Warehouses that store pallets many deep need a low cart that runs inside a rack lane, drives under a pallet, lifts it and carries it along the lane. Reach trucks then stay at the lane's mouth. The product is a two-way pallet shuttle cart. A reach truck moves it between lanes on two forks, 120 mm wide at 500 mm centres.

People may not enter a lane. A cart that dies inside must therefore be recoverable from the mouth, with its pallet. Staff swap batteries by hand, and the site's chargers are 48 V.

The rack is given. Its running ledges are 896 mm apart and its webs 1,014 mm. Pallets rest on upper ledges 148 mm above the running ledge, and cross beams lie 90 mm below it. End stops reach in to 818 mm apart, from ledge level to 17 mm below.

The maker is a mid-sized handling-equipment firm. It has sheet-metal, welding, machining and assembly shops, and regular suppliers of castings, forgings, mouldings, extrusions, coatings, heat treatment, electronics and drive parts.

| Item | Target or limit |
|---|---|
| Pallet | 1,200 mm across, 800 mm along the lane |
| Payload | 1,500 kg, evenly stacked |
| Speed | at least 0.9 m/s empty, 0.6 m/s loaded |
| Clearance under resting pallets | at least 10 mm at the cart's edges |
| Pallet sag to allow | 15 mm at mid-width |
| Lift | at least 20 mm off the ledge, within 2.5 s |
| Length | at most 950 mm |
| Mass | at most 250 kg |
| Running time | 8 h per charge |
| Surroundings | indoors, 0 to 40 °C, dust, occasional drips |
| Emergency stop | at both ends, to EN ISO 13850 |
| Volume | 150 a year |
| Cost | parts and labour under €9,000 |

---

**What the lane leaves me**

Everything must fit between cross beams 90 mm below the running ledge and pallets 148 mm above it. I put the deck's top at 132 mm, which leaves 16 mm under a resting pallet, and the underside at −51 mm. A stroke of 45 mm then lifts the pallet 29 mm off its ledge.

I budget 202 kg for the cart. With a pallet it weighs 1,702 kg, so each wheel bears about 425 kg, or 4.2 kN. The lift carries pallet and deck: (1,500 + 38) × 9.81 = 15.1 kN.

**Lifting 15 kN in a flat box**

Four hydraulic cylinders would need a pump and a flow divider to stay level, and could leak on goods. Four self-locking screws would hold without a brake, but waste about two thirds of the energy, and need four gear sets.

I choose four cranks on two cross shafts, driven by one motor. A throw of 22.5 mm gives the 45 mm in half a turn. At both ends the cranks stand at dead centre, so the load does not turn them. One motor also serves the cost aim.

The worst torque comes at mid-stroke: 15.1 kN × 0.0225 m = 340 N m, perhaps 380 with friction. A 750 W servo gives 2.39 N m. Through a 100:1 gearbox, a 12-to-24 chain stage and 0.88 efficiency, that is 421 N m at the cranks. At 3,000 rpm half a turn takes 2 s.

- The 24-tooth sprocket has a pitch radius of 60.8 mm, so the triplex 10B chain pulls 5.6 kN. It breaks at 66.7 kN.
- I limit the drive to 500 N m. That puts 250 N m and 8.2 kN on a gearbox bought for 260 N m and 9 kN.
- A duplex chain takes up to half the torque to the rear shaft at 4.2 kN, and breaks at 44.5 kN. Its sprockets sit on locking bushes, so the cranks can be levelled at any phase.

The deck's hardened tracks only rest on the crank rollers. It sinks by its own weight, and the drive cannot pull it down on a hand. Four 19.8 mm pins in 20 mm bushes keep it upright.

**Driving on 100 mm wheels**

With the deck down, the lift beams' undersides are 106 mm above the ledge. The wheels can't be much over 100 mm. Motors in the wheels would mean several small drives packed beside heavily loaded hubs. One 1,000 W servo driving the rear axle costs less.

A 20:1 gearbox and a 23-to-18 chain stage make 15.65:1. Rated pull is 3.18 × 15.65 × 0.88 / 0.05 = 876 N. If rolling takes 2 % of the weight, 334 N, then 542 N remains, which accelerates the loaded cart at 0.32 m/s². Top speed is 1.0 m/s, held to 0.7 m/s under a pallet. The large pinion carries the chain's upper strand 9 mm over the rear lift shaft.

At peak torque the gearbox gives 140 N m against its 190, and the chain pulls 3.0 kN against 3.5 allowed.

The tyres are bought polyurethane on steel bands. If a bad rail joint leaves one wheel hanging, a diagonal pair takes almost everything: 1,702 / 2 = 851 kg a wheel, or 875 kg with a cart at its 250 kg limit. Tyres for 700 kg would fall short, so I specify at least 875 kg. Four acetal rollers run against the webs, with 4 mm of play a side.

**Axles that bend**

Each wheel stands 58 mm outside its bearing's centre. On a 38 mm axle with bearings 836 mm apart, the slope there is 4,170 × 58 × 836 / (2 × 210,000 × 102,900) = 0.0047 rad, or 0.27°. Rigid ball bearings dislike that, so all eight bearings are self-aligning inserts in ball seats that allow 2°. Stress is modest: about 52 MPa in the rear axle's sprocket keyway. One wheel hanging and the notch each double it, to some 210, and tempered 42CrMo4 stands about 350 in rotating bending.

The lift shafts slope 0.19° by the same sum, so the cam rollers are crowned to allow 0.25°.

**A frame that keeps eight bearings in line**

A welded box would warp and need boring as a whole. I bolt it together from two 9.53 mm side plates, each with its four bores cut in one set-up. Cross bars with dowels join them over a 4.76 mm belly sheet and two folded bulkheads.

At 150 a year, press dies and moulds don't pay. Most frame, deck and tray pieces are laser-cut, and folded where they need it. The gearbox brackets' holes lie near the fold, so they are milled afterwards. Bearing housings, hubs and bumper pins are turned. Cranks and corner blocks are milled.

**A deck for sagging pallets**

A flat deck would touch a sagging pallet in the middle. This one falls at 3°, then at 10°, to a floor 31 mm below its edges. The pallet rests on two ribbed aluminium strips directly over the lift beams. Each beam carries 7.5 kN over 700 mm. The worst comes at mid-stroke, when one roller stands 206 mm from the beam's end: 228 N m there, and about 80 MPa at the track screw's hole beside it.

The deck's middle is a loose hatch with two handles, so the battery comes out without tools.

**Stopping, and finding the lane's end**

A stop button at each end orders a quick stop. Drive torque is removed 0.5 s later. Both hatch sensors are in the same circuit.

Sprung bumpers report a touch over 10 mm of stroke. At lane's end, polyurethane buffers meet the rack's stops, with the side plates' ends behind their outer edges. I ask the rack builder for windows in the rail webs as slow-down and home marks. They begin 48 mm above the ledge, and the guide rollers run below them, at 26 to 41 mm. The rack is given, so the buyer must agree to the windows first; no answer is in yet.

**Getting a dead cart out**

A steel pin crosses a window in the belly, for a hook. A socket beside it powers the brake coils from a hand-held pack. With the travel brake open the cart rolls freely. With the lift brake open a half-raised pallet sinks slowly, because the lift drive shorts its motor's windings.

No hand reaches that socket when the cart is deep in the lane. Before release, a driven rescue trolley must be added that brings hook and plug from the lane's mouth, through the 39 mm between the cart's underside and the cross beams. The model doesn't have it yet. Still to be worked out are its drive, how hook and plug find pin and socket, and a pull well above the 334 N that a loaded cart takes to roll.

**Power and wiring**

A 48 V, 30 Ah lithium iron phosphate pack holds 1,440 Wh, which allows 180 W on average over 8 h. It plugs in as it is set down. It feeds both servo drives through a fuse, isolator and contactor, and a converter gives 24 V for controls.

The battery's leads and the sensors' trunks are clipped apart, clear of the chains. Only the two hatch sensors ride on the deck, on slack loops. A sloping roof keeps drips off the distribution board.

**Assembly and service**

1. Screw cross bars and fitted-out bulkheads to the belly, then add trays and electrics.
2. Fit one side plate, push in the four shafts, and close with the other.
3. Set in both drives and lay the chains. Fit the cranks, and tighten the locking bushes with all four hanging down.
4. Add wheels, rollers, lift beams, end panels, deck, battery and hatch.

Jack screws tension the two drive chains. A bronze shoe takes up the tie chain's slack.

**Check against the brief**

| Target | Verdict |
|---|---|
| Pallet and rack | Met: 1,006 mm over the guide rollers, between webs 1,014 mm apart; the rail windows still need the buyer's agreement |
| Forks | Met for width: pads reach from 109 to 335 mm off the middle, forks from 190 to 310; the buyer must give their thickness, as cross beams leave 39 mm |
| Payload | Met by calculation for the lift, 380 N m of the drive's 500, and on four wheels, 425 kg on tyres rated for 875; not shown with one hanging, where 851 kg leaves under 3 % |
| Speed | Met by calculation: 1.0 and 0.7 m/s |
| Clearance | Met: 16 mm |
| Sag | To be tested; on paper about 2 mm remain: at the tightest place, some 350 mm from the middle, the deck lies 8 mm below the strips and the pallet sags about 6 |
| Lift | Met by calculation: 29 mm; 2 s, with 0.5 s left for ramps |
| Length | Met: 861 mm |
| Mass | About 202 kg estimated; to be weighed |
| Running time | Not shown: loaded travel takes 334 N × 0.7 m/s = 234 W at the wheels, over the 180 W average; the mean draw must be worked out from the buyer's duty cycle, then tested |
| Surroundings | Seals, plating and the board's roof are provided; dust, drips and temperature to be tested |
| Emergency stop | Buttons at both ends; the standard's yellow background isn't in the model yet and must be added; conformity to be tested |
| Rescue | Not met: pin and brake socket are provided, but out of reach by hand deep in the lane; reaching them from the lane's mouth needs the rescue trolley, and then a test |
| Battery swap | Met: a 13 kg pack, no tools; its charging voltage and plug must be matched to the site's 48 V chargers |
| Volume | Met: no piece made in-house needs a mould or a hard press tool |
| Cost | Not costed: quotes and shop hours must be summed against €9,000 before release; single drives, folded sheet and bought chain parts serve it |

**What I accept, and what stays open**

- With one wheel hanging, the tyres have little in hand, and none with a cart at its 250 kg limit, so this stays open: I need a higher-rated tyre, or the buyer's word on how level the rails are. A tread hard enough for 875 kg may cost grip, so braking on it must be tested, empty and loaded.
- The cranks' tilt uses 0.19° of 0.25°, and about 0.21° at mid-stroke, which leaves little for an off-centre pallet.
- Wear of the tie chain tilts the deck, so the cranks need levelling after each 0.5 %.
- The bumper's stroke is no stopping distance, so the lane must stay closed to people.

design.py (build123d, millimetres) builds the pieces and their assembly, and ends with product, the parts list, where each made piece names the folder of its shop programs. Its other words: bodies: what moves as one, the first standing still; joins: how the copies of a body hold; joints: a tree, each at 0 in the pose drawn; stops: copies that meet at the end of a range; loops: pins that close a linkage; couples: gears, screws, belts and cables; followers: pushed along until they touch; springs: their two ends; cables: drawn only; order: each copy with the way it comes from, and how far; show: about six seconds of the product at work; stands: false if it is held, hung or bolted down; mounted: what a wall, door or bench holds; along: threaded on before the wire is fixed; carries: the load of its use; yearly: how many are made in a year; spec: the ratings, loads, sizes and flows of such a product; drives: what moves each axis; tools: tool points with their payload; unit: two parts of one bought reducer or screw. Part 1 of 4:

FILE: design.py
"""Two-way pallet shuttle for 1200 x 800 pallets, 1500 kg, on a two-metre stretch of its rack lane.

x runs across the lane and y along it, with the front at -y. Heights count from the rails' running ledge.
"""
from functools import cache
from math import acos, atan2, cos, degrees, dist, pi, radians, sin, sqrt, tan

from build123d import *


SIDES = ENDS = (-1, 1)
FOOTED = (Align.CENTER, Align.CENTER, Align.MIN)
HANGING = (Align.CENTER, Align.CENTER, Align.MAX)
PITCH = {3: 0.5, 4: 0.7, 5: 0.8, 6: 1, 8: 1.25, 10: 1.5, 12: 1, 18: 1}  # M12 x 1 and M18 x 1 are the sensors' threads
CLEAR = {3: 3.4, 4: 4.5, 5: 5.5, 6: 6.6, 8: 9, 10: 11}
COUNTERBORE = {5: (10, 6), 8: (15, 9)}  # for ISO 4762 heads: diameter, depth
SUNK_HEAD = 2.24  # ISO 10642: head over thread
LEAD, EDGE = 0.5, 2  # lead-in chamfer, and the chamfer of the plastic buffers

# Sheet and plate
THIN, DECK_T, FRAME_T, RIB_T, BRACKET_T, SIDE_T, CAM_T, TRACK_T = 1.9, 3.04, 4.76, 6.35, 7.94, 9.53, 12.7, 15.88
BRACKET_R = 15

LEDGE, LEDGE_X, WEB_X, RAIL_H, RAIL_T = 150, 448, 507, 148, 3  # the guide rollers have 4 of play a side, for the rack's tolerance
LANE_FRONT, LANE_L, TIE_YS = -875, 2000, (0, 900)
STOP_T, STOP_L, STOP_X, STOP_TIP, STOP_CAP = 10, 70, 409, 17, 36
MARK_Z, MARK_H, HOME_MARK = 73, 50, (585, 85)  # windows in the web for the rail sensor: from the rail's middle, length
SLOW_MARK = (63, 40)  # a braking distance before the home mark

# Chassis
BODY_X, BODY_Y, BELLY_Z, SIDE_TOP = 428, 373, -46, 102
INNER_X, FLOOR_Z = BODY_X - SIDE_T, BELLY_Z + FRAME_T
BULKHEAD_Y, BULKHEAD_TOP, EAR_X = 312, 66, (232, 404)
FACE_Y = BULKHEAD_Y + FRAME_T
BAR_W, BAR_H = 31.75, 19.05
BAR_Z, BAR_TOP = FLOOR_Z + BAR_H / 2, FLOOR_Z + BAR_H
BELLY_SCREW_X, FLANGE_SCREW_Y, LOW_SCREW_Z = (-385, -70, 70, 385), 339, -16
PAD_X, PAD_W, PAD_L, PAD_T, PAD_R = 222, 226, 700, 5, 5
DOWEL_D, DOWEL_L, DOWEL_AT = 5, 16, 10.5  # beside each cross bar's screw, to keep the two rows of bearings in line
DOWEL_PRESS, DOWEL_SLIP = DOWEL_D - 0.03, DOWEL_D + 0.03
RESCUE_WINDOW, RESCUE_Y, RESCUE_D, RESCUE_L, RESCUE_FLAT, RESCUE_SCREW = (70, 90), -232, 19.05, 120, 3, 48

# Shafts and their bearings
SHAFT_D, BORE_D, SHAFT_Z, SHAFT_LEAD = 38.05, 38.1, 50, 0.4
AXLE_Y, AXLE_X, LIFT_X = 266, 486, 454
# Under a pallet the shafts slope 0.27 degrees at their bearings. The ball seats allow 2; their K7 fit keeps the ring from creeping, and lets it swivel
BEARING_D, BEARING_W, RING_D, RING_W, RING_SCREW, BEARING_X = 80, 18, 52, 34, 8, 427
SEAT_X, SEAT_D, MOUTH_D, LOADING_SLOT = BEARING_X - BEARING_W / 2, BEARING_D - 0.02, 78.4, (80.6, 23, 4.5)
SPIGOT_D, FLANGE_D, FLANGE_W, FLANGE_T, HOUSING_PCD = 88, 120, 90, 10.5, 104
KEY_W, KEY_H, KEY_DEPTH, HUB_KEYWAY = 10, 8, 5, 22.4  # DIN 6885 A
LONG_KEY, SHORT_KEY, WHEEL_KEY_X, AXLE_KEY_X, LIFT_KEY_X = 45, 36, 463, -341, 367

WHEEL_D, WHEEL_W, WHEEL_X, RIM_D, NOSE_D, HUB_X = 100, 50, 451, 76, 56, 435
TYRE_CROWN, TYRE_STOP = 1000, (81, 2)  # under a pallet the wheels lean 0.29 degrees, which moves the crown's contact 5 off its middle
RECESS_D, CAP_D, CAP_T, WEB_T, WEB_HOLE = 48, 44, 9, 5, 25

# Chains to ISO 606: pitch, roller, width between the plates, plate height, width of a strand, tooth width
CHAIN_10B, CHAIN_08B = (15.875, 10.16, 9.65, 14.7, 16.6, 9.1), (12.7, 8.51, 7.75, 11.8, 14.2, 7.2)
# With their strands: under a pallet the lift chain pulls 5.6 kN and breaks at 66.7, the tie chain 4.2 and 44.5
LIFT_CHAIN, TIE_CHAIN, TRAVEL_CHAIN = (*CHAIN_10B, 3), (*CHAIN_10B, 2), (*CHAIN_08B, 1)
LIFT_Y = 21 * CHAIN_10B[0] / 2
LIFT_CHAIN_X, TIE_CHAIN_X, TRAVEL_CHAIN_X = 371, -379, -326
LIFT_TEETH, TIE_TEETH, HUB_SCREW = (24, 12), (16, 16), 7  # a sprocket's set screw stands 7 from its hub's end
TRAVEL_TEETH = (18, 23)  # the large pinion carries the upper strand 9 above the rear lift shaft
SHAFT_YS = (-AXLE_Y, -LIFT_Y, LIFT_Y, AXLE_Y)

# Drives: side, gearbox face, axis, gearbox sizes, length of the motor's stator, foot bolts
LIFT = dict(side=1, x=330, y=84.7, z=30, d=115, length=150, pilot=80, pcd=100, screw=10, shaft=32, key=10, out=68,
            stator=100, foot=(-72, -20, 30, 129), ratio=100)
TRAVEL = dict(side=-1, x=296, y=92.2, z=36, d=80, length=112, pilot=60, pcd=70, screw=6, shaft=20, key=6, out=40,
              stator=115, foot=(-25, 30, 115), ratio=20)
DRIVES = (LIFT, TRAVEL)
MOTOR_W, MOTOR_PILOT, MOTOR_PCD, MOTOR_SHAFT, BRAKE_L, ENCODER_L, PLUG_IN = 80, 70, 90, 19, 40, 25, 12
PILOT_PLAY = 0.2
FOOT_W, FOOT_BOLT, FOOT_LEAD, FOOT_END = 61, 50, 25, 146
JACK_XS, JACK_TAP = [d["side"] * (d["x"] + 9.5) for d in DRIVES], 16  # screws in the cross bars that tension the chains

# The tie sprockets sit on locking bushes, so the cranks are set level at any phase, and again after each 0.5 % of the chain's wear.
# A shoe under the slack strand takes up 15 of its length, which is 2.2 % of wear
LOCK_D, LOCK_L, LOCK_GAP, LOCK_FLANGE, LOCK_SCREWS = 50, 30, 2, (68, 14), (8, 56)  # flange: diameter, length; screws: count, circle
SHOE_L, SHOE_W, SHOE_H, SHOE_Z, SHOE_SCREW, SHOE_RISE, SHOE_BEVEL = 58, 38.1, 19.05, -9, 10, 50, (8, 3)

# Lift
THROW, SQUARE, RELIEF_D = 22.5, 24, 4
CRANK_X, CRANK_T, CRANK_W, CRANK_TOP, CRANK_BOSS, CLAMP_V, SLIT = 429, 25.4, 44, 33, 14, 23, 2
FOLLOWER_D, FOLLOWER_W, FOLLOWER_STUD, STUD_THREAD, STUD_PITCH = 32, 14, 25, 13, 1.5  # KRV 32
FOLLOWER_CROWN = 500  # allows 0.25 degrees of tilt; under a pallet the cranks tilt 0.19
TRACK_X, TRACK_L, TRACK_SCREW, TRACK_SEAT = 463.3, 88, 32, 2
GUIDE_X, GUIDE_Y, GUIDE_D, GUIDE_FOOT, GUIDE_SEAT, GUIDE_TAP = 456, 80, 20, 16, 5, 18
GUIDE_PIN_D = GUIDE_D - 0.2  # lets the deck tilt 4.9 mrad; the shafts' wind-up asks 1.1, and 0.5 % of the tie chain's wear 2.8
BLOCK_L, BLOCK_W, BLOCK_H, BLOCK_Z, BLOCK_SCREW, BUSH_D = 47, 63.5, 38.1, 62, 22, 26
CAM_X, CAM_HUB, CAM_FLAT, SWITCH_R, SWITCH_X, SWITCH_FOOT_Y = 110, 27, (15.875, 1.5), 35, 131, (193, 206)
DECK_SWITCH, DECK_GAP = (320, 336), 2  # x, y on each bulkhead's ear: it sees the wing only within 2 of its lowest place

# Deck
DECK_X, DECK_Y, DECK_Z, LIP_Z, FASCIA_Z = 490, 362, 128, 107, 93.5
FOLD_X, SEAM_X, SLOPES = (422, 218, 104), 184, (3, 10)
FOLD_Z = (DECK_Z, DECK_Z - (FOLD_X[0] - FOLD_X[1]) * tan(radians(SLOPES[0])))
DIP_Z = FOLD_Z[1] - (FOLD_X[1] - FOLD_X[2]) * tan(radians(SLOPES[1]))
RIB_Y, RIB_FOOT, HATCH_RIB_Y = 300, 72, 228
HATCH_LEAD, LUG_X, LUG_LAND, LUG_FLAT, LUG_PLAY = (11, 12), 160, 19, 30, 0.5  # run and drop of the ramps that seat the hatch
GUARD_AT = (163, 92)  # x, z of the hatch sensor in each deck rib
LIP_HOLE, LIP_HOLE_D = (438, 114), 7
BEAM_X, BEAM_W, BEAM_H, BEAM_L = 455, 57.15, 19.05, 700
BEAM_Z = DECK_Z - DECK_T - BEAM_H
STRIP_X, STRIP_W, STRIP_T, STRIP_L, STRIP_RIBS, GROOVE = 451, 54, 4, 712, 4, (4, 1.5)
STRIP_SCREW_Y, WING_HOLE = [k * 167.5 for k in range(-2, 3)], 7.5  # the wide holes take up the welded deck's tolerance
HANDLE_W, HANDLE_L, HANDLE_BAR, HANDLE_Y = 204, 138, 23, (-262, 20)
HINGE_X, HINGE_W, HINGE_D, HINGE_SCREW = 47, 24, 6, (6, 14)
HANDLE_OPEN, UPSTAND = 80, (8.5, 7)  # the hinges stop a handle short of upright, so that it falls flat when let go
EYE, EYE_D, PEEP = (48, 348), 15, (-168, -108)  # holes in the hatch

# End panels
PANEL_Y, PANEL_TOP, PANEL_LIP = 378, 92, 23
BACK_Y, PANEL_X = PANEL_Y - THIN, BODY_X - 1  # 1 clear of each roller bracket
SHIM, PANEL_HOLE = (16, 23, 0.91), 5  # the channel slides freely over the frame, and shims fill the gap under the belly
PANEL_FOOT = BELLY_Z - SHIM[2] - THIN
NOTCH_X, NOTCH_W, NOTCH_Z = 250, 214, -37  # over the forks
TOP_SCREW_X, FOOT_SCREW_X, PANEL_SCREW_Y = (-393, -246, 246, 393), (-405, -95, 95, 405), 367
LASER_WINDOW, MIDDLE_WINDOW = (-398, 45, 17, 31), (0, 72, 64, 22)  # x, z, width, height
DISPLAY, DISPLAY_SCREWS, DISPLAY_OPENING = (-140, 51, 202, 58), (192, 47), (178, 46)
CROSS_AT, DIAMOND_AT, LAMP_PITCH, CHARGE_LAMPS = (-5, -10), (75, -10), 5.2, [(-68 + 13 * k, 0) for k in range(4)]
GLASS_T, BOARD_T, SPACER_L = 3, 1.6, 10
STOP_AT, STOP_HOLE, STOP_HEAD = (-277, 43), 22.5, 50
TIE_MOUNTS = ((-330, 75), (195, 75), (413, 75))
BUFFER_X, BUFFER_Z, BUFFER_W, BUFFER_H, BUFFER_T, BUFFER_SCREWS = 403, -15, 47, 60, 18, ((0, 20), (0, -7))
BUMPER_L, BUMPER_W, BUMPER_H, BUMPER_Z, BUMPER_TRAVEL = 742, 38.1, 15.875, 6, 10
PIN_X, PIN_D, COLLAR_D, COLLAR_T, FLAG_D, FLAG_GAP, FLAG_SWITCH_X = 278, 10, 18, 4, 56, 2.5, 256
PIN_TAP, PIN_PLAY, PIN_HOLE, PIN_WASHER = 10, 0.15, 13, (5.3, 15, 2)
PANEL_CLEAR = 2  # both ends of the stroke are stops on the bulkhead; collar and washer stay so far off the panel
SLEEVE_D, SLEEVE_TAIL, SPRING_BORE, SPRING_SEAT = 22.225, 16, 15, 2
SHOULDER_D, SHOULDER_L, SHOULDER_HEAD, SHOULDER_THREAD = 6.5, 30, (10, 4.5), 9.5  # ISO 7379
ROCK_SLOT, ROCK_PLAY = (7.7, 6.6), 0.25  # the bar can rock 2 degrees on each pin; one pin's full stroke asks 1
CUSHION_X, CUSHION_D, CUSHION_L, CUSHION_TAP, CUSHION_HEAD = 93, 10, 10, 5, (8, 6.4)
SPRING_D, SPRING_WIRE, SPRING_FREE, SPRING_COILS = 14, 1.4, 67, 14
PIN_Y = BACK_Y - PANEL_CLEAR
SPRING_L = PIN_Y - COLLAR_T - FACE_Y - SPRING_SEAT

# Corners
CORNER_Y, CORNER_L, CORNER_X, CORNER_Z, ARM_T, LEG_T, CORNER_SCREW_Z = 352, 56, 497, (6, 88), 26, 16, (15, 46)
FRAME_BOLT_Z = (LOW_SCREW_Z, CORNER_SCREW_Z[0])  # bolts through side plate and bulkhead
NOSE_X, NOSE_W, NOSE_Z, NOSE_T, NOSE_SCREW = 471, 58, (7, 88), 15, (10, 71)
# The guide rollers' treads run from 26 to 41, on the solid web below the rails' windows
ROLLER_X, ROLLER_D, ROLLER_H, ROLLER_LIP, ROLLER_LEAD, SPINDLE_D, SPINDLE_COLLAR = 479, 48, 20, 5, 4, 12, 25
SPINDLE_FOOT, SPINDLE_TOP, SPINDLE_TAP = -9.8, SPINDLE_COLLAR + ARM_T - 0.5, 13
ROLLER_Z = CORNER_Z[1] - ARM_T - SPINDLE_COLLAR
# A circlip DIN 472 for a 32 bore lies under each guide roller's 6201 bearing, in the standard's groove
ROLLER_BEARING_W, CIRCLIP_T, CIRCLIP_GROOVE_D, CIRCLIP_GROOVE_W = 10, 1.2, 33.7, 1.3

# Sensors, battery and electrics
SENSOR_L, SHELF_Z, SHELF_FOLD, LOOK_UP, LOOK_AT, SHELF_SCREWS = 40, 86, 345, 30, 28, ((30, 48), (56, 48))
RANGER_D, RANGER_NUT = 18, (24, 4)  # the load sensor's barrel; its nut's flats and height
LASER, LASER_Z, LASER_SCREWS = (30, 44, 42), 45, ((338, 32), (365, 32))
RAIL_SENSOR = (456, 60)
BRIDGE_X, BRIDGE_Y, BRIDGE_Z, BRIDGE_SCREWS = (228, 308), (146, 200, 222), 92, ((248, 213), (272, 213))
BOX_X, BOX_Z, BOX_H, BOX_SCREW_Z, TRUNK_Z = 177, 15, 90, (38, 54), -8
BATTERY, BATTERY_Y, TRAY_H, TRAY_KNEE, TRAY_FLARE, TRAY_SCREWS = (336, 180, 122), -54, 42, 26, 8, (200, 120)
SOCKET_AT, WIRE_Z = (-148, -76), -16
FUSE_AT, ISOLATOR_AT, CONTACTOR_AT, SERVO_ATS = (-222, 0), (-150, 212), (-220, 280), ((59.5, 222), (-48.5, 222))
FUSE, ISOLATOR, CONTACTOR, SERVO = (28, 60, 36), (52, 52, 60), (50, 34, 44), (96, 56, 38)
PRECHARGE_AT, PRECHARGE = (-220, 236), (28, 14, 14)
ANTENNA_AT, ANTENNA, RADOME_D = (78, -280), (56, 56, 22), 48
INLET_AT, INLET, INLET_D = (-78, -280), (40, 40, 34), 30  # the rescue socket, beside the rescue pin
EAR_T, EAR_OUT = 4, 5
CONTROL_AT, CONTROL_TRAY, MOUNTS, MOUNT_H, DIN_SCREW = (258, -62), (140, 166), (116, 130), 10, 65
CONTROL_Z = FLOOR_Z + MOUNT_H
DIN_Z = CONTROL_Z + THIN + 7.5
CONVERTER, RELAY, PLC, RADIO = (-2, 35), (-32, 22.5), (-80, 72), (-128, 22.5)  # y, width
BOARD_AT, BOARD, STANDOFF_H = (200, -221), (180, 60), 20
BOARD_POSTS = [(85 * i, 25 * j) for i in (-1, 0, 1) for j in SIDES]
STANDOFFS = [(BOARD_AT[0] + x, BOARD_AT[1] + y) for x, y in BOARD_POSTS]
BOARD_Z = FLOOR_Z + STANDOFF_H
PLUG_X = dict(plc=240, relay=260, supply=274)
COVER, COVER_LEG, COVER_FOOT, COVER_SKIRT, COVER_FALL = (192, 86, 48), 58, 20, 10, 3  # width, length and mean height of the roof
COVER_WINDOW, COVER_SCREW = (256, 54, 40), 108  # x, width and length of the opening for the three upright plugs
COVER_SCREWS = [(BOARD_AT[0] + s * COVER_SCREW, BOARD_AT[1]) for s in SIDES]
DISPLAY_PLUG = (-80, 0)
MINUS_X, BRAKE_X, PLUS_Y, MINUS_Y, CLIP_REACH = -258, -116, 291, 304, 12
CLIPS = ((BOX_X, -LIFT_Y), (FUSE_AT[0], -LIFT_Y), (BOX_X, LIFT_Y), (BRAKE_X, LIFT_Y), (FUSE_AT[0], LIFT_Y), (MINUS_X, LIFT_Y))
# The rail sensor's lead is clipped to the floor along the side plate, and passes behind the lift chain
RAIL_LEAD_X, RAIL_CLIP_YS, RAIL_CLIP_H, CLIP_WALL = 412, (25, 105), 3.5, 1.7
RAIL_CLIP_SCREWS = [(RAIL_LEAD_X - CLIP_REACH, y) for y in RAIL_CLIP_YS]


def ring_of(pcd):
    """Four points on a bolt circle, at 45 degrees."""
    return grid(pcd / sqrt(2), pcd / sqrt(2))


def grid(w, h, x=0, y=0):
    return [(x + i * w / 2, y + j * h / 2) for i in SIDES for j in SIDES]


def ears(size, way, at=(0, 0)):
    """The two screws of an electric unit, on ears along x (0) or y (1)."""
    return [(at[0] + s * (size[0] / 2 + EAR_OUT) * (1 - way), at[1] + s * (size[1] / 2 + EAR_OUT) * way) for s in SIDES]


UNIT_SCREWS = [*ears(FUSE, 0, FUSE_AT), *ears(ISOLATOR, 0, ISOLATOR_AT), *ears(CONTACTOR, 0, CONTACTOR_AT),
               *(p for at in SERVO_ATS for p in ears(SERVO, 1, at)), *ears(PRECHARGE, 0, PRECHARGE_AT), *ears(ANTENNA, 0, ANTENNA_AT),
               *ears(INLET, 0, INLET_AT)]
RESCUE_SCREWS = [(s * RESCUE_SCREW, RESCUE_Y) for s in SIDES]
SOCKET = (32, 44, 34)
FOOT_BOLTS = [(d["side"] * (d["x"] + FOOT_BOLT), y) for d in DRIVES for y in d["foot"]]
SWITCH_SCREWS = [(SWITCH_X + 22, y) for y in SWITCH_FOOT_Y]


def folded(points, t, r=None):
    """Section of a bent sheet. The points follow one face, the metal lies to their left, r is the inside radius."""
    r, p = r or t, [Vector(*q) for q in points]
    ways = [(b - a).normalized() for a, b in zip(p, p[1:])]
    lefts = [Vector(-w.Y, w.X) for w in ways]
    edges = [Edge.make_line(p[0], p[0] + lefts[0] * t), Edge.make_line(p[-1], p[-1] + lefts[-1] * t)]
    for depth in (0, t):
        start = p[0] + lefts[0] * depth
        for corner, a, b, na, nb in zip(p[1:], ways, ways[1:], lefts, lefts[1:]):
            turn = atan2(a.cross(b).Z, a.dot(b))
            reach = r + t if turn > 0 else -r
            centre = corner - a * abs(reach * tan(turn / 2)) + na * reach
            arc = [centre + n * (depth - reach) for n in (na, (na + nb).normalized(), nb)]
            edges += [Edge.make_line(start, arc[0]), Edge.make_three_point_arc(*arc)]
            start = arc[2]
        edges.append(Edge.make_line(start, p[-1] + lefts[-1] * depth))
    return Face(Wire.combine(edges)[0])


def strip(plane, points, t, start, end, r=None):
    """Adds a bent strip, drawn on a plane, from start to end along the plane's normal."""
    extrude(plane.offset(start) * folded(points, t, r), amount=end - start, dir=plane.z_dir)


def tapped(d, depth):
    """A blind tapped hole at each current location; the drill runs three pitches deeper."""
    Cylinder(d / 2, depth, align=HANGING, mode=Mode.SUBTRACT)
    Cylinder((d - PITCH[d]) / 2, depth + 3 * PITCH[d], align=HANGING, mode=Mode.SUBTRACT)


def drilled(d, depth):
    """A hole of that depth at each current location."""
    Cylinder(d / 2, depth, align=HANGING, mode=Mode.SUBTRACT)


def facing(point, way):
    """A location on a face that looks that way."""
    return Plane(point, z_dir=way).location


def turned(profile):
    """Adds the solid that a closed (r, z) profile sweeps about z."""
    revolve(Face(Wire.make_polygon([(r, 0, z) for r, z in profile])), Axis.Z)


def crowned(bore, d, width, crown, edge=0):
    """Adds a ring on z = 0 whose tread is crowned to that radius, and chamfered by edge."""
    r = d / 2 - crown + sqrt(crown ** 2 - (width / 2 - edge) ** 2)
    side = [(r, edge), (r - edge, 0)] if edge else [(r, 0)]
    with BuildSketch(Plane.XZ, mode=Mode.PRIVATE) as section:
        with BuildLine():
            Polyline(*side, (bore / 2, 0), (bore / 2, width), *((x, width - z) for x, z in reversed(side)))
            ThreePointArc((r, edge), (d / 2, width / 2), (r, width - edge))
        make_face()
    revolve(section.sketch, Axis.Z)


def top_z(x):
    """Height of the deck's top, deck down."""
    if abs(x) >= FOLD_X[1]:
        return min(DECK_Z, FOLD_Z[1] + (abs(x) - FOLD_X[1]) * tan(radians(SLOPES[0])))
    return max(DIP_Z, FOLD_Z[1] - (FOLD_X[1] - abs(x)) * tan(radians(SLOPES[1])))


def under(x):
    """The point of the deck's underside that lies a thickness behind the top at x."""
    slopes = [atan2(top_z(x + e) - top_z(x), e) if e > 0 else atan2(top_z(x) - top_z(x + e), -e) for e in (-1, 1)]
    mean, half = sum(slopes) / 2, (slopes[1] - slopes[0]) / 2
    return x + DECK_T * sin(mean) / cos(half), top_z(x) - DECK_T * cos(mean) / cos(half)


# ---------------------------------------------------------------- chassis

def make_belly():
    with BuildPart() as part:
        with BuildSketch():
            RectangleRounded(2 * INNER_X - 0.6, 2 * BODY_Y, 3)
            with Locations((0, RESCUE_Y)):
                RectangleRounded(*RESCUE_WINDOW, 8, mode=Mode.SUBTRACT)
            for d, places in (
                (CLEAR[6], [(x, e * y) for x in BELLY_SCREW_X for y in (LIFT_Y, FLANGE_SCREW_Y) for e in ENDS]),
                (CLEAR[8], [*FOOT_BOLTS, *RESCUE_SCREWS]),
                (RADOME_D + 1, [ANTENNA_AT]),
                (INLET_D + 1, [INLET_AT]),
                (4, [*((x, e * PANEL_SCREW_Y) for x in FOOT_SCREW_X for e in ENDS), *UNIT_SCREWS,
                     *ears(SOCKET, 1, SOCKET_AT), *grid(*MOUNTS, *CONTROL_AT), *grid(*TRAY_SCREWS, 0, BATTERY_Y),
                     *SWITCH_SCREWS, *BRIDGE_SCREWS, *COVER_SCREWS, *RAIL_CLIP_SCREWS]),
                (3, STANDOFFS),
            ):
                with Locations(*places):
                    Circle(d / 2, mode=Mode.SUBTRACT)
        extrude(amount=FRAME_T)
    return part.part


def make_fork_pad():
    with BuildPart() as part:
        with BuildSketch():
            RectangleRounded(PAD_W, PAD_L, PAD_R)
        extrude(amount=PAD_T)
    return part.part


def make_side_plate():
    """Its ends stand against the panels, behind the buffers."""
    step_y, step_z = PANEL_Y - PANEL_LIP - 2, PANEL_TOP - THIN - 1  # room for the panel's top flange
    with BuildPart() as part:
        with BuildSketch() as plate:
            half = [(BACK_Y, BELLY_Z), (BACK_Y, step_z), (step_y, step_z), (step_y, SIDE_TOP)]
            Polygon(*half, *((-y, z) for y, z in reversed(half)), align=None)
            fillet(plate.vertices(), 3)
            for d, places in (
                (SPIGOT_D, [(y, SHAFT_Z) for y in SHAFT_YS]),
                (8, [(y + u, SHAFT_Z + v) for y in SHAFT_YS for u, v in ring_of(HOUSING_PCD)]),
                (8, [(e * GUIDE_Y + s * BLOCK_SCREW, BLOCK_Z + BLOCK_H / 2) for e in ENDS for s in SIDES]),
                (CLEAR[8], [(e * LIFT_Y, BAR_Z) for e in ENDS]),
                (DOWEL_SLIP, [(e * LIFT_Y + DOWEL_AT, BAR_Z) for e in ENDS]),
                (CLEAR[8], [(e * CORNER_Y, z) for e in ENDS for z in FRAME_BOLT_Z]),
                (8, [(e * CORNER_Y, CORNER_SCREW_Z[1]) for e in ENDS]),
                (12, [(0, RAIL_SENSOR[1])]),
            ):
                with Locations(*places):
                    Circle(d / 2, mode=Mode.SUBTRACT)
            with Locations(*((e * SHOE_SCREW, SHOE_Z + SHOE_RISE / 2) for e in ENDS)):
                SlotCenterToCenter(SHOE_RISE, CLEAR[8], rotation=90, mode=Mode.SUBTRACT)
        extrude(amount=SIDE_T)
    return part.part


def make_bulkhead():
    """Web on z = 0, y up, flanges toward the end panel."""
    t, deep, top = FRAME_T, BODY_Y - BULKHEAD_Y, PANEL_TOP - THIN
    web_x, web_foot = INNER_X - 2 * t, FLOOR_Z + 2 * t
    with BuildPart() as part:
        with BuildSketch():
            with Locations((0, (web_foot + BULKHEAD_TOP) / 2)):
                Rectangle(2 * web_x, BULKHEAD_TOP - web_foot)
        extrude(amount=t)
        strip(Plane.YZ, [(FLOOR_Z, 40), (FLOOR_Z, 0), (0, 0)], t, -EAR_X[1], EAR_X[1])
        for s in SIDES:
            strip(Plane.YZ, [(0, 0), (top, 0), (top, deep)], t, *sorted(s * x for x in EAR_X))
        strip(Plane.XZ, [(-INNER_X, deep), (-INNER_X, 0), (INNER_X, 0), (INNER_X, deep)], t, t - BULKHEAD_TOP, -web_foot - t)
        for d, places in (
            (SLEEVE_TAIL, [(s * PIN_X, BUMPER_Z) for s in SIDES]),
            (12, [(s * FLAG_SWITCH_X, BUMPER_Z) for s in SIDES]),
            (14, [(s * BOX_X, TRUNK_Z) for s in SIDES]),
            (4, [(s * BOX_X, z) for s in SIDES for z in BOX_SCREW_Z]),
            (5, SHELF_SCREWS),
        ):
            with Locations(*((x, y, t) for x, y in places)):
                drilled(d, t)
        with Locations(*(facing((x, FLOOR_Z, FLANGE_SCREW_Y - BULKHEAD_Y), (0, -1, 0)) for x in BELLY_SCREW_X)):
            drilled(CLEAR[6], t)
        with Locations(*(facing((x, top, PANEL_SCREW_Y - BULKHEAD_Y), (0, 1, 0)) for x in TOP_SCREW_X)):
            drilled(4, t)
        with Locations(facing((DECK_SWITCH[0], top, DECK_SWITCH[1] - BULKHEAD_Y), (0, 1, 0))):
            drilled(12, t)
        for d, places in ((CLEAR[8], [(CORNER_Y, z) for z in FRAME_BOLT_Z]), (4, LASER_SCREWS)):
            with Locations(*(facing((s * INNER_X, z, y - BULKHEAD_Y), (s, 0, 0)) for s in SIDES for y, z in places)):
                drilled(d, t)
    return part.part


def make_cross_bar():
    with BuildPart() as part:
        Box(2 * INNER_X, BAR_W, BAR_H)
        with Locations(*(facing((s * INNER_X, 0, 0), (s, 0, 0)) for s in SIDES)):
            tapped(8, 18)
        with Locations(*(facing((x, 0, -BAR_H / 2), (0, 0, -1)) for x in BELLY_SCREW_X)):
            tapped(6, 10)
        with Locations(*((x + CLIP_REACH, 0, BAR_H / 2) for x, y in CLIPS if y > 0)):
            tapped(4, 9)
        with Locations(*(facing((s * INNER_X, s * DOWEL_AT, 0), (s, 0, 0)) for s in SIDES)):
            drilled(DOWEL_PRESS, DOWEL_L / 2 + 2)
            with Locations((0, 0, -DOWEL_L / 2 - 2)):  # the drill's point
                Cone(0, DOWEL_PRESS / 2, 0.3 * DOWEL_D, align=HANGING, mode=Mode.SUBTRACT)
        with Locations(*(facing((x, -BAR_W / 2, 0), (0, -1, 0)) for x in JACK_XS)):
            drilled(8, BAR_W)
            drilled(CLEAR[8], BAR_W - JACK_TAP)
    return part.part


def make_rescue_pin():
    """Lies across the belly's window on two flats; a hook put up behind it pulls a dead cart out."""
    with BuildPart() as part:
        Cylinder(RESCUE_D / 2, RESCUE_L, rotation=(0, 90, 0))
        with Locations(*((s * RESCUE_L / 2, 0, RESCUE_FLAT - RESCUE_D / 2) for s in SIDES)):
            Box(RESCUE_L - RESCUE_WINDOW[0] + 2, RESCUE_D, RESCUE_FLAT, align=HANGING, mode=Mode.SUBTRACT)
        with Locations(*((s * RESCUE_SCREW, 0) for s in SIDES)):
            Hole(4)
    return part.part


def make_bearing_housing():
    """Flange below z = 0, spigot in the side plate above it. The insert goes in edgeways, by the slots, and is swung into its ball seat."""
    mouth, spigot = MOUTH_D / 2, (SPIGOT_D - 0.04) / 2
    with BuildPart() as part:
        turned([(mouth + LEAD, -FLANGE_T), (FLANGE_D / 2, -FLANGE_T), (FLANGE_D / 2, 0), (spigot, 0), (spigot, SIDE_T - LEAD),
                (spigot - LEAD, SIDE_T), (mouth, SIDE_T), (mouth, LEAD - FLANGE_T)])
        Box(FLANGE_W, FLANGE_W, 4 * FLANGE_T, mode=Mode.INTERSECT)
        with Locations((0, 0, SEAT_X - INNER_X)):
            Sphere(SEAT_D / 2, mode=Mode.SUBTRACT)
        with BuildSketch():
            RectangleRounded(*LOADING_SLOT)
        extrude(amount=-FLANGE_T, mode=Mode.SUBTRACT)
        with Locations(*ring_of(HOUSING_PCD)):
            drilled(CLEAR[8], FLANGE_T)
    return part.part


# ---------------------------------------------------------------- travel

AXLE_KEYS = ((-WHEEL_KEY_X, SHORT_KEY), (WHEEL_KEY_X, SHORT_KEY), (AXLE_KEY_X, SHORT_KEY))


def make_axle():
    with BuildPart() as part:
        Cylinder(SHAFT_D / 2, 2 * AXLE_X, rotation=(0, 90, 0))
        chamfer(part.edges().filter_by(GeomType.CIRCLE), SHAFT_LEAD)
        with BuildSketch(Plane.XY.offset(SHAFT_D / 2 - KEY_DEPTH)):
            for x, length in AXLE_KEYS:
                with Locations((x, 0)):
                    SlotOverall(length, KEY_W)
        extrude(amount=KEY_H, mode=Mode.SUBTRACT)
        with Locations(*(facing((s * AXLE_X, 0, 0), (s, 0, 0)) for s in SIDES)):
            tapped(10, 19)
    return part.part


HUB_L, RIM_Z, WEB_Z = WHEEL_X + WHEEL_W - HUB_X, WHEEL_X - HUB_X, AXLE_X - HUB_X
RECESS_Z = WEB_Z + WEB_T


def make_wheel_hub():
    """The cap clamps its web on the axle's end; its nose, on z = 0, stays clear of the bearing. The rim is t6, at least 0.045 tight in the tyre."""
    bore, nose, rim, web = BORE_D / 2, NOSE_D / 2, (RIM_D + 0.08) / 2, WEB_HOLE / 2
    stop, stop_z = TYRE_STOP[0] / 2, RIM_Z - TYRE_STOP[1]
    with BuildPart() as part:
        turned([(bore + LEAD, 0), (nose - LEAD, 0), (nose, LEAD), (nose, stop_z), (stop, stop_z), (stop, RIM_Z), (rim, RIM_Z),
                (rim, HUB_L - 2), (rim - LEAD, HUB_L),
                (RECESS_D / 2 + LEAD, HUB_L), (RECESS_D / 2, HUB_L - LEAD), (RECESS_D / 2, RECESS_Z), (web, RECESS_Z), (web, WEB_Z),
                (bore, WEB_Z), (bore, LEAD)])
        with Locations((HUB_KEYWAY / 2, 0, 0)):
            Box(HUB_KEYWAY, KEY_W, RECESS_Z, align=FOOTED, mode=Mode.SUBTRACT)
    return part.part


def make_tyre():
    # the cast tread and the steel band that it is bonded to are drawn as one
    with BuildPart() as part:
        crowned(RIM_D, WHEEL_D, WHEEL_W, TYRE_CROWN, 1.5)
    return part.part


def make_wheel_cap():
    hole, head = CLEAR[10] / 2, SUNK_HEAD * 10 / 2
    with BuildPart() as part:
        turned([(hole, 0), (CAP_D / 2, 0), (CAP_D / 2, CAP_T - 1), (CAP_D / 2 - 1, CAP_T), (head, CAP_T), (hole, CAP_T - head + hole)])
    return part.part


def make_motor_bracket(drive):
    """The gearbox stands against z = 0, with y up; on the slots in its foot a jack screw pushes it against the chain's pull."""
    s, t, r = drive["side"], BRACKET_T, drive["pcd"] / 2 + drive["screw"] + 1
    y0, y1, axis = min(drive["foot"]) - FOOT_LEAD, FOOT_END, (s * drive["y"], drive["z"])
    knee = FLOOR_Z + 45
    with BuildPart() as part:
        strip(Plane.YZ, [(FLOOR_Z, FOOT_W), (FLOOR_Z, 0), (knee, 0)], t, *sorted((s * y0, s * y1)), r=BRACKET_R)
        with BuildSketch() as upright:
            top, run = drive["z"] + r - 8, r - 8
            corners = [(y0, knee), (y1, knee), (y1 - 15, top), (drive["y"] - run, top)]
            Polygon(*[(s * y, z) for y, z in corners][::s], align=None)
        extrude(amount=t)
        with Locations((*axis, t)):
            drilled(drive["pilot"] + PILOT_PLAY, t)
            with Locations(*ring_of(drive["pcd"])):
                drilled(CLEAR[drive["screw"]], t)
        with BuildSketch(Plane.XZ.offset(-FLOOR_Z)):
            with Locations(*((s * y, FOOT_BOLT) for y in drive["foot"])):
                SlotOverall(17, CLEAR[8])
        extrude(amount=-t, mode=Mode.SUBTRACT)
    return part.part


def make_lift_bracket():
    return make_motor_bracket(LIFT)


def make_travel_bracket():
    return make_motor_bracket(TRAVEL)


CORNER_SECTION = [(0, CORNER_Z[0]), (LEG_T, CORNER_Z[0]), (LEG_T, CORNER_Z[1] - ARM_T), (CORNER_X - BODY_X, CORNER_Z[1] - ARM_T),
                  (CORNER_X - BODY_X, CORNER_Z[1]), (0, CORNER_Z[1])]


def make_roller_bracket():
    """An aluminium angle, tapped at both ends so that one piece suits all four corners."""
    with BuildPart() as part:
        with BuildSketch(Plane.XZ):
            Polygon(*CORNER_SECTION, align=None)
        extrude(amount=CORNER_L / 2, both=True)
        with Locations((ROLLER_X - BODY_X, 0, CORNER_Z[1])):
            drilled(SPINDLE_D, ARM_T)
        with Locations(*(facing((LEG_T, 0, z), (1, 0, 0)) for z in CORNER_SCREW_Z)):
            drilled(CLEAR[8], LEG_T)
        with Locations(*(facing((NOSE_X - BODY_X + s * NOSE_SCREW[0], e * CORNER_L / 2, NOSE_SCREW[1]), (0, e, 0))
                         for s in SIDES for e in ENDS)):
            tapped(5, 13)
    return part.part


def make_roller_spindle():
    """Bearing seat below z = 0, collar above it, then the spigot for the bracket."""
    seat, spigot, top, foot = SPINDLE_D / 2, (SPINDLE_D - 0.04) / 2, SPINDLE_TOP, SPINDLE_FOOT
    with BuildPart() as part:
        turned([(0, foot), (seat - LEAD, foot), (seat, foot + LEAD), (seat, 0), (8.5, 0), (8.5, SPINDLE_COLLAR),
                (spigot, SPINDLE_COLLAR), (spigot, top - LEAD), (spigot - LEAD, top), (0, top)])
        with Locations((0, 0, top), facing((0, 0, foot), (0, 0, -1))):
            tapped(6, SPINDLE_TAP)
    return part.part


def make_guide_roller():
    """Pressed over a 6201 bearing, whose top face lies on z = 0, and held down on it by a circlip; its cone leads the cart in between the rails."""
    r, top, seat = ROLLER_D / 2, ROLLER_LIP, 15.96
    foot = top - ROLLER_H
    with BuildPart() as part:
        turned([(seat + LEAD, foot), (r - ROLLER_LEAD, foot), (r, foot + ROLLER_LEAD), (r, top - 1), (r - 1, top), (13.5, top), (13.5, 0),
                (seat, 0), (seat, foot + LEAD)])
        with Locations((0, 0, -ROLLER_BEARING_W)):
            Cylinder(CIRCLIP_GROOVE_D / 2, CIRCLIP_GROOVE_W, align=HANGING, mode=Mode.SUBTRACT)
    return part.part


def make_corner_block():
    """The black block that shields a guide roller."""
    with BuildPart() as part:
        with BuildSketch() as face:
            with Locations((0, sum(NOSE_Z) / 2)):
                Rectangle(NOSE_W, NOSE_Z[1] - NOSE_Z[0])
            fillet(face.vertices().group_by(Axis.Y)[0], 10)
            fillet(face.vertices().group_by(Axis.Y)[-1], 3)
        extrude(amount=NOSE_T)
        chamfer(part.edges().group_by(Axis.Z)[-1], EDGE)
        with Locations(*((s * NOSE_SCREW[0], NOSE_SCREW[1], NOSE_T) for s in SIDES)):
            drilled(CLEAR[5], NOSE_T)
            drilled(*COUNTERBORE[5])
    return part.part


# ---------------------------------------------------------------- lift

FLATS = SQUARE - 0.04


def make_lift_shaft():
    with BuildPart() as part:
        Cylinder(SHAFT_D / 2, 2 * LIFT_X, rotation=(0, 90, 0))
        chamfer(part.edges().filter_by(GeomType.CIRCLE), SHAFT_LEAD)
        with BuildSketch(Plane.YZ.offset(CRANK_X), Plane.YZ.offset(-LIFT_X)):
            Rectangle(2 * SHAFT_D, 2 * SHAFT_D)
            Rectangle(FLATS, FLATS, mode=Mode.SUBTRACT)
        extrude(amount=LIFT_X - CRANK_X, mode=Mode.SUBTRACT)
        with BuildSketch(Plane.XY.offset(SHAFT_D / 2 - KEY_DEPTH)):
            with Locations((LIFT_KEY_X, 0)):
                SlotOverall(LONG_KEY, KEY_W)
        extrude(amount=KEY_H, mode=Mode.SUBTRACT)
        with Locations((CAM_X + CAM_T / 2, 0, SHAFT_D / 2)):  # the cam's set screw bears on this flat
            Box(CAM_FLAT[0], SHAFT_D, CAM_FLAT[1], align=HANGING, mode=Mode.SUBTRACT)
    return part.part


def crank_outline():
    with BuildSketch() as outline:
        w = CRANK_W / 2
        Polygon((-w, CRANK_TOP), (-w, -10), (-CRANK_BOSS + 4, -THROW - CRANK_BOSS), (CRANK_BOSS - 4, -THROW - CRANK_BOSS),
                (w, -10), (w, CRANK_TOP), align=None)
        fillet(outline.vertices().group_by(Axis.Y)[-1], 3)
        fillet(outline.vertices().filter_by_position(Axis.Y, -2 * THROW, 0), 10)
    return outline.sketch


RELIEFS = grid(SQUARE - RELIEF_D / 2, SQUARE - RELIEF_D / 2)


def make_crank():
    """Clamped on the shaft's square, with drilled corners; a throw below it, the cam roller's stud has a bored seat, then its thread."""
    with BuildPart() as part:
        extrude(crank_outline(), amount=CRANK_T)
        with BuildSketch():
            Rectangle(SQUARE, SQUARE)
            with Locations(*RELIEFS):
                Circle(RELIEF_D / 2)
            Rectangle(SLIT, CRANK_TOP, align=(Align.CENTER, Align.MIN))
            with Locations((0, -THROW)):
                Circle(6)  # 12 H7 from the outer face, M12 x 1.5 from the inner
        extrude(amount=CRANK_T, mode=Mode.SUBTRACT)
        with Locations(facing((CRANK_W / 2, CLAMP_V, CRANK_T / 2), (1, 0, 0))):
            drilled(8, CRANK_W)
            drilled(CLEAR[8], CRANK_W / 2)
    return part.part


TRACK_TOP, TRACK_FOOT = BEAM_Z + TRACK_SEAT, SHAFT_Z - THROW + FOLLOWER_D / 2


def make_track():
    """Its hardened foot only lies on the cam roller: the deck sinks by its own weight, and the drive can't pull it on to a hand."""
    with BuildPart() as part:
        with BuildSketch():
            with Locations((0, (TRACK_TOP + TRACK_FOOT) / 2)):
                Rectangle(TRACK_L, TRACK_TOP - TRACK_FOOT)
        extrude(amount=TRACK_T)
        with Locations(*(facing((s * TRACK_SCREW, TRACK_TOP, TRACK_T / 2), (0, 1, 0)) for s in SIDES)):
            tapped(8, 15)
    return part.part


SEAT_W = TRACK_T + 0.3


def make_lift_beam():
    """Lies along y on z = 0, with +x outward."""
    track, pin = TRACK_X - BEAM_X, GUIDE_X - BEAM_X
    with BuildPart() as part:
        Box(BEAM_W, BEAM_L, BEAM_H, align=FOOTED)
        with BuildSketch():
            with Locations(*((track, e * LIFT_Y) for e in ENDS)):
                SlotCenterToCenter(TRACK_L, SEAT_W, rotation=90)
        extrude(amount=TRACK_SEAT, mode=Mode.SUBTRACT)
        with Locations(*((pin, e * GUIDE_Y, GUIDE_SEAT) for e in ENDS)):
            drilled(GUIDE_D, GUIDE_SEAT)
        with Locations(*((pin, e * GUIDE_Y, BEAM_H) for e in ENDS),
                       *((track, e * LIFT_Y + s * TRACK_SCREW, BEAM_H) for e in ENDS for s in SIDES)):
            drilled(CLEAR[8], BEAM_H)
            drilled(*COUNTERBORE[8])
        with Locations(*((STRIP_X - BEAM_X, y, BEAM_H) for y in STRIP_SCREW_Y)):
            tapped(5, 12)
    return part.part


GUIDE_L = BEAM_Z + GUIDE_SEAT - GUIDE_FOOT


def make_guide_pin():
    with BuildPart() as part:
        Cylinder(GUIDE_PIN_D / 2, GUIDE_L, align=FOOTED)
        chamfer(part.edges().filter_by(GeomType.CIRCLE), 1)
        with Locations((0, 0, GUIDE_L), facing((0, 0, 0), (0, 0, -1))):
            tapped(8, GUIDE_TAP)
    return part.part


def make_guide_block():
    """Stands against the side plate with x = 0."""
    with BuildPart() as part:
        Box(BLOCK_L, BLOCK_W, BLOCK_H, align=(Align.MIN, Align.CENTER, Align.MIN))
        with Locations((GUIDE_X - BODY_X, 0, BLOCK_H)):
            CounterSinkHole(BUSH_D / 2, BUSH_D / 2 + LEAD, counter_sink_angle=90)
        with Locations(*(facing((BLOCK_L, s * BLOCK_SCREW, BLOCK_H / 2), (1, 0, 0)) for s in SIDES)):
            drilled(CLEAR[8], BLOCK_L)
    return part.part


def make_guide_bush():
    """Pressed 0.04 tight into the block, down to its flange on z = 0."""
    bore, seat, top = GUIDE_D / 2, (BUSH_D + 0.04) / 2, 4
    with BuildPart() as part:
        turned([(bore, -BLOCK_H), (seat - LEAD, -BLOCK_H), (seat, 1 - BLOCK_H), (seat, 0), (15.5, 0), (15.5, top),
                (bore + 1, top), (bore, top - 1)])
    return part.part


SHOE_HALF = [(SHOE_W / 2, -SHOE_H / 2), (SHOE_W / 2, SHOE_H / 2 - SHOE_BEVEL[1]), (SHOE_W / 2 - SHOE_BEVEL[0], SHOE_H / 2)]
SHOE_SECTION = [*SHOE_HALF, *((-x, y) for x, y in reversed(SHOE_HALF))]


def make_chain_shoe():
    """Stands against the side plate with z = 0; the greased chain slides over its bevelled top."""
    with BuildPart() as part:
        with BuildSketch():
            Polygon(*SHOE_SECTION, align=None)
        extrude(amount=SHOE_L)
        with Locations(*(facing((s * SHOE_SCREW, 0, 0), (0, 0, -1)) for s in SIDES)):
            tapped(8, 17)
    return part.part


def make_lift_cam():
    """Its lobe faces one switch with the deck down and the other with it up."""
    with BuildPart() as part:
        with BuildSketch():
            Circle(CAM_HUB)
            with Locations((0, -SWITCH_R / 2)):
                RectangleRounded(18, SWITCH_R + 12, 4)
            Circle(BORE_D / 2, mode=Mode.SUBTRACT)
        extrude(amount=CAM_T)
        with Locations(facing((0, CAM_HUB, CAM_T / 2), (0, 1, 0))):
            drilled(6, CAM_HUB)
    return part.part


def make_switch_bracket():
    """Reaches round the rear lift shaft from behind; x along the lane, y up."""
    t, y0, y1, top = DECK_T, SWITCH_FOOT_Y[0] - 7, SWITCH_FOOT_Y[1] + 7, SHAFT_Z + SWITCH_R + 10
    foot, tip = 2 * SHAFT_Z - top, 11
    with BuildPart() as part:
        strip(Plane.YZ, [(FLOOR_Z, 32), (FLOOR_Z, 0), (foot, 0)], t, y0, y1)
        with BuildSketch():
            with Locations((LIFT_Y - tip, SHAFT_Z)):
                Rectangle(y1 - LIFT_Y + tip, top - foot, align=(Align.MIN, Align.CENTER))
                SlotCenterToCenter(2 * tip, SHAFT_D + 6, mode=Mode.SUBTRACT)
            with Locations(*((LIFT_Y, SHAFT_Z + s * SWITCH_R) for s in SIDES)):
                Circle(6, mode=Mode.SUBTRACT)
        extrude(amount=t)
        with Locations(*(facing((y, FLOOR_Z + t, x - SWITCH_X), (0, 1, 0)) for x, y in SWITCH_SCREWS)):
            drilled(CLEAR[4], t)
    return part.part

# ---------------------------------------------------------------- deck

def make_deck_wing():
    """One side of the deck: a level edge over the beam, two slopes, and lips folded down all round the outside."""
    t, flat_y, seam = DECK_T, DECK_Y - 2 * DECK_T, SEAM_X + 0.5
    slope = radians(SLOPES[0])
    facet = Plane((FOLD_X[1], 0, FOLD_Z[1]), x_dir=(0, 1, 0), z_dir=(cos(slope), 0, sin(slope)))
    facet_l = (FOLD_X[0] - FOLD_X[1]) / cos(slope)
    along = lambda run, drop: (FOLD_X[1] + run * cos(slope) + drop * sin(slope), FOLD_Z[1] + run * sin(slope) - drop * cos(slope))
    with BuildPart() as part:
        strip(Plane.XZ, [(DECK_X, LIP_Z), (DECK_X, DECK_Z), *zip(FOLD_X[:2], FOLD_Z), (seam, top_z(seam))], t, -flat_y, flat_y)
        strip(Plane.YZ, [(DECK_Y, LIP_Z), (DECK_Y, DECK_Z), (-DECK_Y, DECK_Z), (-DECK_Y, LIP_Z)], t, FOLD_X[0] + 1.5, DECK_X - 2 * t - 1.5)
        strip(facet, [(DECK_Y, -3 * t), (DECK_Y, 0), (-DECK_Y, 0), (-DECK_Y, -3 * t)], t, 1.5, facet_l - 1.5)
        strip(Plane.XZ, [(x, top_z(x)) for x in (FOLD_X[1] - 1.5, seam)], t, t + 0.8 - DECK_Y, DECK_Y - t - 0.8)
        with BuildSketch(Plane.XZ.offset(DECK_Y - t), Plane.XZ.offset(-DECK_Y)):
            outer, inner = along(facet_l - 1.5, 2 * t), along((seam - FOLD_X[1]) / cos(slope), 2 * t)
            Polygon((inner[0], FASCIA_Z), (outer[0], FASCIA_Z), outer, inner, align=None)
            with Locations((FOLD_X[0] + 1.5, LIP_Z)):
                Rectangle(DECK_X - FOLD_X[0] - 1.5, DECK_Z - LIP_Z - 2 * t, align=(Align.MIN, Align.MIN))
        extrude(amount=t)
        with Locations(*((STRIP_X, y, DECK_Z) for y in STRIP_SCREW_Y)):
            drilled(WING_HOLE, t)
        with Locations(facing((LIP_HOLE[0], DECK_Y, LIP_HOLE[1]), (0, 1, 0))):
            drilled(LIP_HOLE_D, t)
    return part.part


def make_deck_rib():
    """Ties the wings together, and carries the hatch and a hatch sensor."""
    half = [(150, RIB_FOOT), (320, SIDE_TOP + 2), (FOLD_X[0], SIDE_TOP + 2), *map(under, FOLD_X)]
    with BuildPart() as part:
        with BuildSketch():
            Polygon(*half, *((-x, z) for x, z in reversed(half)), align=None)
            with Locations(GUARD_AT):
                Circle(6, mode=Mode.SUBTRACT)
        extrude(amount=RIB_T)
    return part.part


HATCH_X = SEAM_X - 0.5


def make_hatch():
    with BuildPart() as part:
        strip(Plane.XZ, [(x, top_z(x)) for x in (HATCH_X, FOLD_X[2], -FOLD_X[2], -HATCH_X)], DECK_T, -DECK_Y, DECK_Y)
        with BuildSketch(Plane.XY.offset(DIP_Z)):
            with Locations(*((s * HINGE_X, y + 6.5) for s in SIDES for y in HANDLE_Y)):
                RectangleRounded(HINGE_W + 2, 31, 1)
            with Locations(*((-e * EYE[0], e * EYE[1]) for e in ENDS)):
                Circle(EYE_D / 2)
        extrude(amount=-DECK_T, mode=Mode.SUBTRACT)
        with Locations(facing((*PEEP, top_z(PEEP[0])), (sin(radians(SLOPES[1])), 0, cos(radians(SLOPES[1]))))):
            drilled(EYE_D, DECK_T)
    return part.part


def make_hatch_gusset():
    """Carries the wing's fascia on under the hatch's slope."""
    outer, inner = under(HATCH_X - 0.5), under(FOLD_X[2] + 14)
    with BuildPart() as part:
        with BuildSketch():
            Polygon((inner[0], FASCIA_Z), (outer[0], FASCIA_Z), outer, inner, align=None)
        extrude(amount=DECK_T)
    return part.part


def make_hatch_rib():
    """Stiffens the hatch; its ramped ends lead it in between the wings."""
    outer, (run, drop) = under(HATCH_X), HATCH_LEAD
    half = [(outer[0] - run, RIB_FOOT), (outer[0], RIB_FOOT + drop), outer, under(FOLD_X[2])]
    with BuildPart() as part:
        with BuildSketch():
            Polygon(*half, *((-x, z) for x, z in reversed(half)), align=None)
        extrude(amount=DECK_T)
    return part.part


def make_hatch_lug():
    """Its ramp leads the hatch in between the deck ribs, and its land, on x = 0, faces a hatch sensor.

    A hatch that is laid further off stands high on the flat, where the sensors don't accept it.
    """
    run, drop = HATCH_LEAD
    with BuildPart() as part:
        with BuildSketch():
            Polygon((0, 0), (-run - LUG_FLAT, 0), (-run - LUG_FLAT, -LUG_LAND - drop), (-run, -LUG_LAND - drop), (0, -LUG_LAND), align=None)
        extrude(amount=CAM_T)
    return part.part


def make_handle():
    """The hinge line is the x axis."""
    with BuildPart() as part:
        with BuildSketch() as frame:
            with Locations((0, HINGE_D / 2 + HANDLE_L / 2)):
                Rectangle(HANDLE_W, HANDLE_L)
                fillet(frame.vertices().group_by(Axis.Y)[0], 20)
                fillet(frame.vertices().group_by(Axis.Y)[-1], 4)
                RectangleRounded(HANDLE_W - 2 * HANDLE_BAR, HANDLE_L - 2 * HANDLE_BAR, 10, mode=Mode.SUBTRACT)
            with Locations(*((s * HINGE_X + k * HINGE_SCREW[0], HINGE_SCREW[1]) for s in SIDES for k in SIDES)):
                Circle(1.5, mode=Mode.SUBTRACT)
        extrude(amount=FRAME_T)
    return part.part


def strip_section():
    pitch, top = (STRIP_W + GROOVE[0]) / STRIP_RIBS, []
    for k in range(1, STRIP_RIBS):
        x = STRIP_W / 2 - k * pitch
        top += [(x + GROOVE[0], STRIP_T), (x + GROOVE[0], STRIP_T - GROOVE[1]), (x, STRIP_T - GROOVE[1]), (x, STRIP_T)]
    return [(-STRIP_W / 2, 0), (STRIP_W / 2, 0), (STRIP_W / 2, STRIP_T), *top, (-STRIP_W / 2, STRIP_T)]


def make_grip_strip():
    with BuildPart() as part:
        with BuildSketch(Plane.XZ):
            Polygon(*strip_section(), align=None)
        extrude(amount=STRIP_L / 2, both=True)
        with Locations(*((0, y, STRIP_T) for y in STRIP_SCREW_Y)):
            CounterSinkHole(CLEAR[5] / 2, SUNK_HEAD * 5 / 2, counter_sink_angle=90)
    return part.part


# ---------------------------------------------------------------- ends

def make_end_panel(hand):
    """Outer face on z = 0, y up. The rear panel is the mirror image of the front one."""
    foot = PANEL_FOOT
    with BuildPart() as part:
        strip(Plane.YZ, [(PANEL_TOP, -PANEL_LIP), (PANEL_TOP, 0), (foot, 0), (foot, -PANEL_LIP)], THIN, -PANEL_X, PANEL_X)
        with BuildSketch():
            for x, z, w, h in (LASER_WINDOW, MIDDLE_WINDOW, (*DISPLAY[:2], *DISPLAY_OPENING)):
                with Locations((x, z)):
                    RectangleRounded(w, h, 1.5)
            for d, places in (
                (STOP_HOLE, [STOP_AT]),
                (CLEAR[3], grid(*DISPLAY_SCREWS, *DISPLAY[:2])),
                (CLEAR[5], [*TIE_MOUNTS, *((s * BUFFER_X + u, BUFFER_Z + v) for s in SIDES for u, v in BUFFER_SCREWS)]),
                (PIN_HOLE, [(s * PIN_X, BUMPER_Z) for s in SIDES]),
            ):
                with Locations(*places):
                    Circle(d / 2)
        extrude(amount=-THIN, mode=Mode.SUBTRACT)
        with BuildSketch():
            with Locations(*((s * NOTCH_X, foot) for s in SIDES)):
                RectangleRounded(NOTCH_W, 2 * (NOTCH_Z - foot), 3)
        extrude(amount=-PANEL_LIP, mode=Mode.SUBTRACT)
        with Locations(*(facing((x, PANEL_TOP, PANEL_SCREW_Y - PANEL_Y), (0, 1, 0)) for x in TOP_SCREW_X),
                       *(facing((x, foot, PANEL_SCREW_Y - PANEL_Y), (0, -1, 0)) for x in FOOT_SCREW_X)):
            drilled(PANEL_HOLE, THIN)
        if hand < 0:
            mirror(about=Plane.YZ, mode=Mode.REPLACE)
    return part.part


def make_front_panel():
    return make_end_panel(1)


def make_rear_panel():
    return make_end_panel(-1)


def make_panel_shim():
    """Slides in between belly and panel, round a screw on the origin; its slot is open toward +y."""
    w, l, t = SHIM
    with BuildPart() as part:
        with BuildSketch():
            with Locations((0, BODY_Y - PANEL_SCREW_Y - l / 2)):
                RectangleRounded(w, l, 2)
            with Locations((0, l / 2)):
                SlotCenterToCenter(l, CLEAR[4], rotation=90, mode=Mode.SUBTRACT)
        extrude(amount=t)
    return part.part


def make_display_window():
    with BuildPart() as part:
        with BuildSketch():
            RectangleRounded(*DISPLAY[2:], 2)
            with Locations(*grid(*DISPLAY_SCREWS)):
                Circle(CLEAR[3] / 2, mode=Mode.SUBTRACT)
        extrude(amount=GLASS_T)
    return part.part


def make_sensor_window():
    """Black acrylic of the grade that passes infrared, for the load sensor behind it."""
    with BuildPart() as part:
        with BuildSketch():
            RectangleRounded(MIDDLE_WINDOW[2] + 10, MIDDLE_WINDOW[3] + 10, 2)
        extrude(amount=GLASS_T)
    return part.part


def make_board(size, screws, pegs=()):
    with BuildPart() as part:
        with BuildSketch():
            Rectangle(*size)
            with Locations(*screws):
                Circle(1.6, mode=Mode.SUBTRACT)
            for peg in pegs:
                with Locations(peg):
                    Circle(1.5, mode=Mode.SUBTRACT)
        extrude(amount=BOARD_T)
    return part.part


def make_display_board():
    return make_board(DISPLAY[2:], grid(*DISPLAY_SCREWS))


def make_distribution_board():
    """The trunks' sockets stand on two pegs each."""
    return make_board(BOARD, BOARD_POSTS, grid(19.7, BOARD[1] - 9.4, BOX_X - BOARD_AT[0]))


def make_buffer():
    """The yellow polyurethane block that meets the rail's end stop; its screws stand on its middle line."""
    with BuildPart() as part:
        with BuildSketch():
            RectangleRounded(BUFFER_W, BUFFER_H, 3)
        extrude(amount=BUFFER_T)
        chamfer(part.edges().group_by(Axis.Z)[-1], EDGE)
        with Locations(*((u, v, BUFFER_T) for u, v in BUFFER_SCREWS)):
            drilled(CLEAR[5], BUFFER_T)
            drilled(*COUNTERBORE[5])
    return part.part


CUSHION_SEAT = CUSHION_L - PANEL_CLEAR - PIN_WASHER[2] - ROCK_PLAY  # the cushions just touch the panel as the pins reach their stops
HEAD_SEAT = BUMPER_W - SHOULDER_L + 2 * ROCK_PLAY


def make_bumper_bar():
    """Its back lies on z = 0. It hangs loose in two slots on the pins' shoulder screws, so that a push at one end cocks neither pin."""
    with BuildPart() as part:
        Box(BUMPER_L, BUMPER_H, BUMPER_W, align=FOOTED)
        with BuildSketch():
            with Locations(*((s * PIN_X, 0) for s in SIDES)):
                SlotOverall(*ROCK_SLOT)
        extrude(amount=BUMPER_W, mode=Mode.SUBTRACT)
        with Locations(*((s * PIN_X, 0, BUMPER_W) for s in SIDES)):
            drilled(SHOULDER_HEAD[0] + 1.5, HEAD_SEAT)
        with Locations(*((s * CUSHION_X, 0, BUMPER_W) for s in SIDES)):
            drilled(CLEAR[4], BUMPER_W)
            drilled(*CUSHION_HEAD)
        with Locations(*(facing((s * CUSHION_X, 0, 0), (0, 0, -1)) for s in SIDES)):
            drilled(CUSHION_D + 1, CUSHION_SEAT)
    return part.part


PIN_NOSE, PIN_TAIL = PANEL_Y + PANEL_CLEAR + BUMPER_TRAVEL - PIN_Y, BULKHEAD_Y - FLAG_GAP - PIN_Y
SLEEVE_L, SLEEVE_END = PIN_Y - FACE_Y, -FRAME_T - FLAG_GAP
SLEEVE_STOP = SLEEVE_L - COLLAR_T - BUMPER_TRAVEL


def make_bumper_guide():
    """Stands on the bulkhead with z = 0, its tail pressed in 0.04 tight. The pin's collar runs in its mouth and bottoms on the step there."""
    tail, body, mouth, room, bore = (SLEEVE_TAIL + 0.04) / 2, SLEEVE_D / 2, COLLAR_D / 2, SPRING_BORE / 2, PIN_D / 2
    with BuildPart() as part:
        turned([(bore, SLEEVE_END), (tail - LEAD, SLEEVE_END), (tail, SLEEVE_END + 1), (tail, 0), (body, 0), (body, SLEEVE_L),
                (mouth + LEAD, SLEEVE_L), (mouth, SLEEVE_L - LEAD), (mouth, SLEEVE_STOP), (room, SLEEVE_STOP), (room, SPRING_SEAT),
                (bore, SPRING_SEAT)])
    return part.part
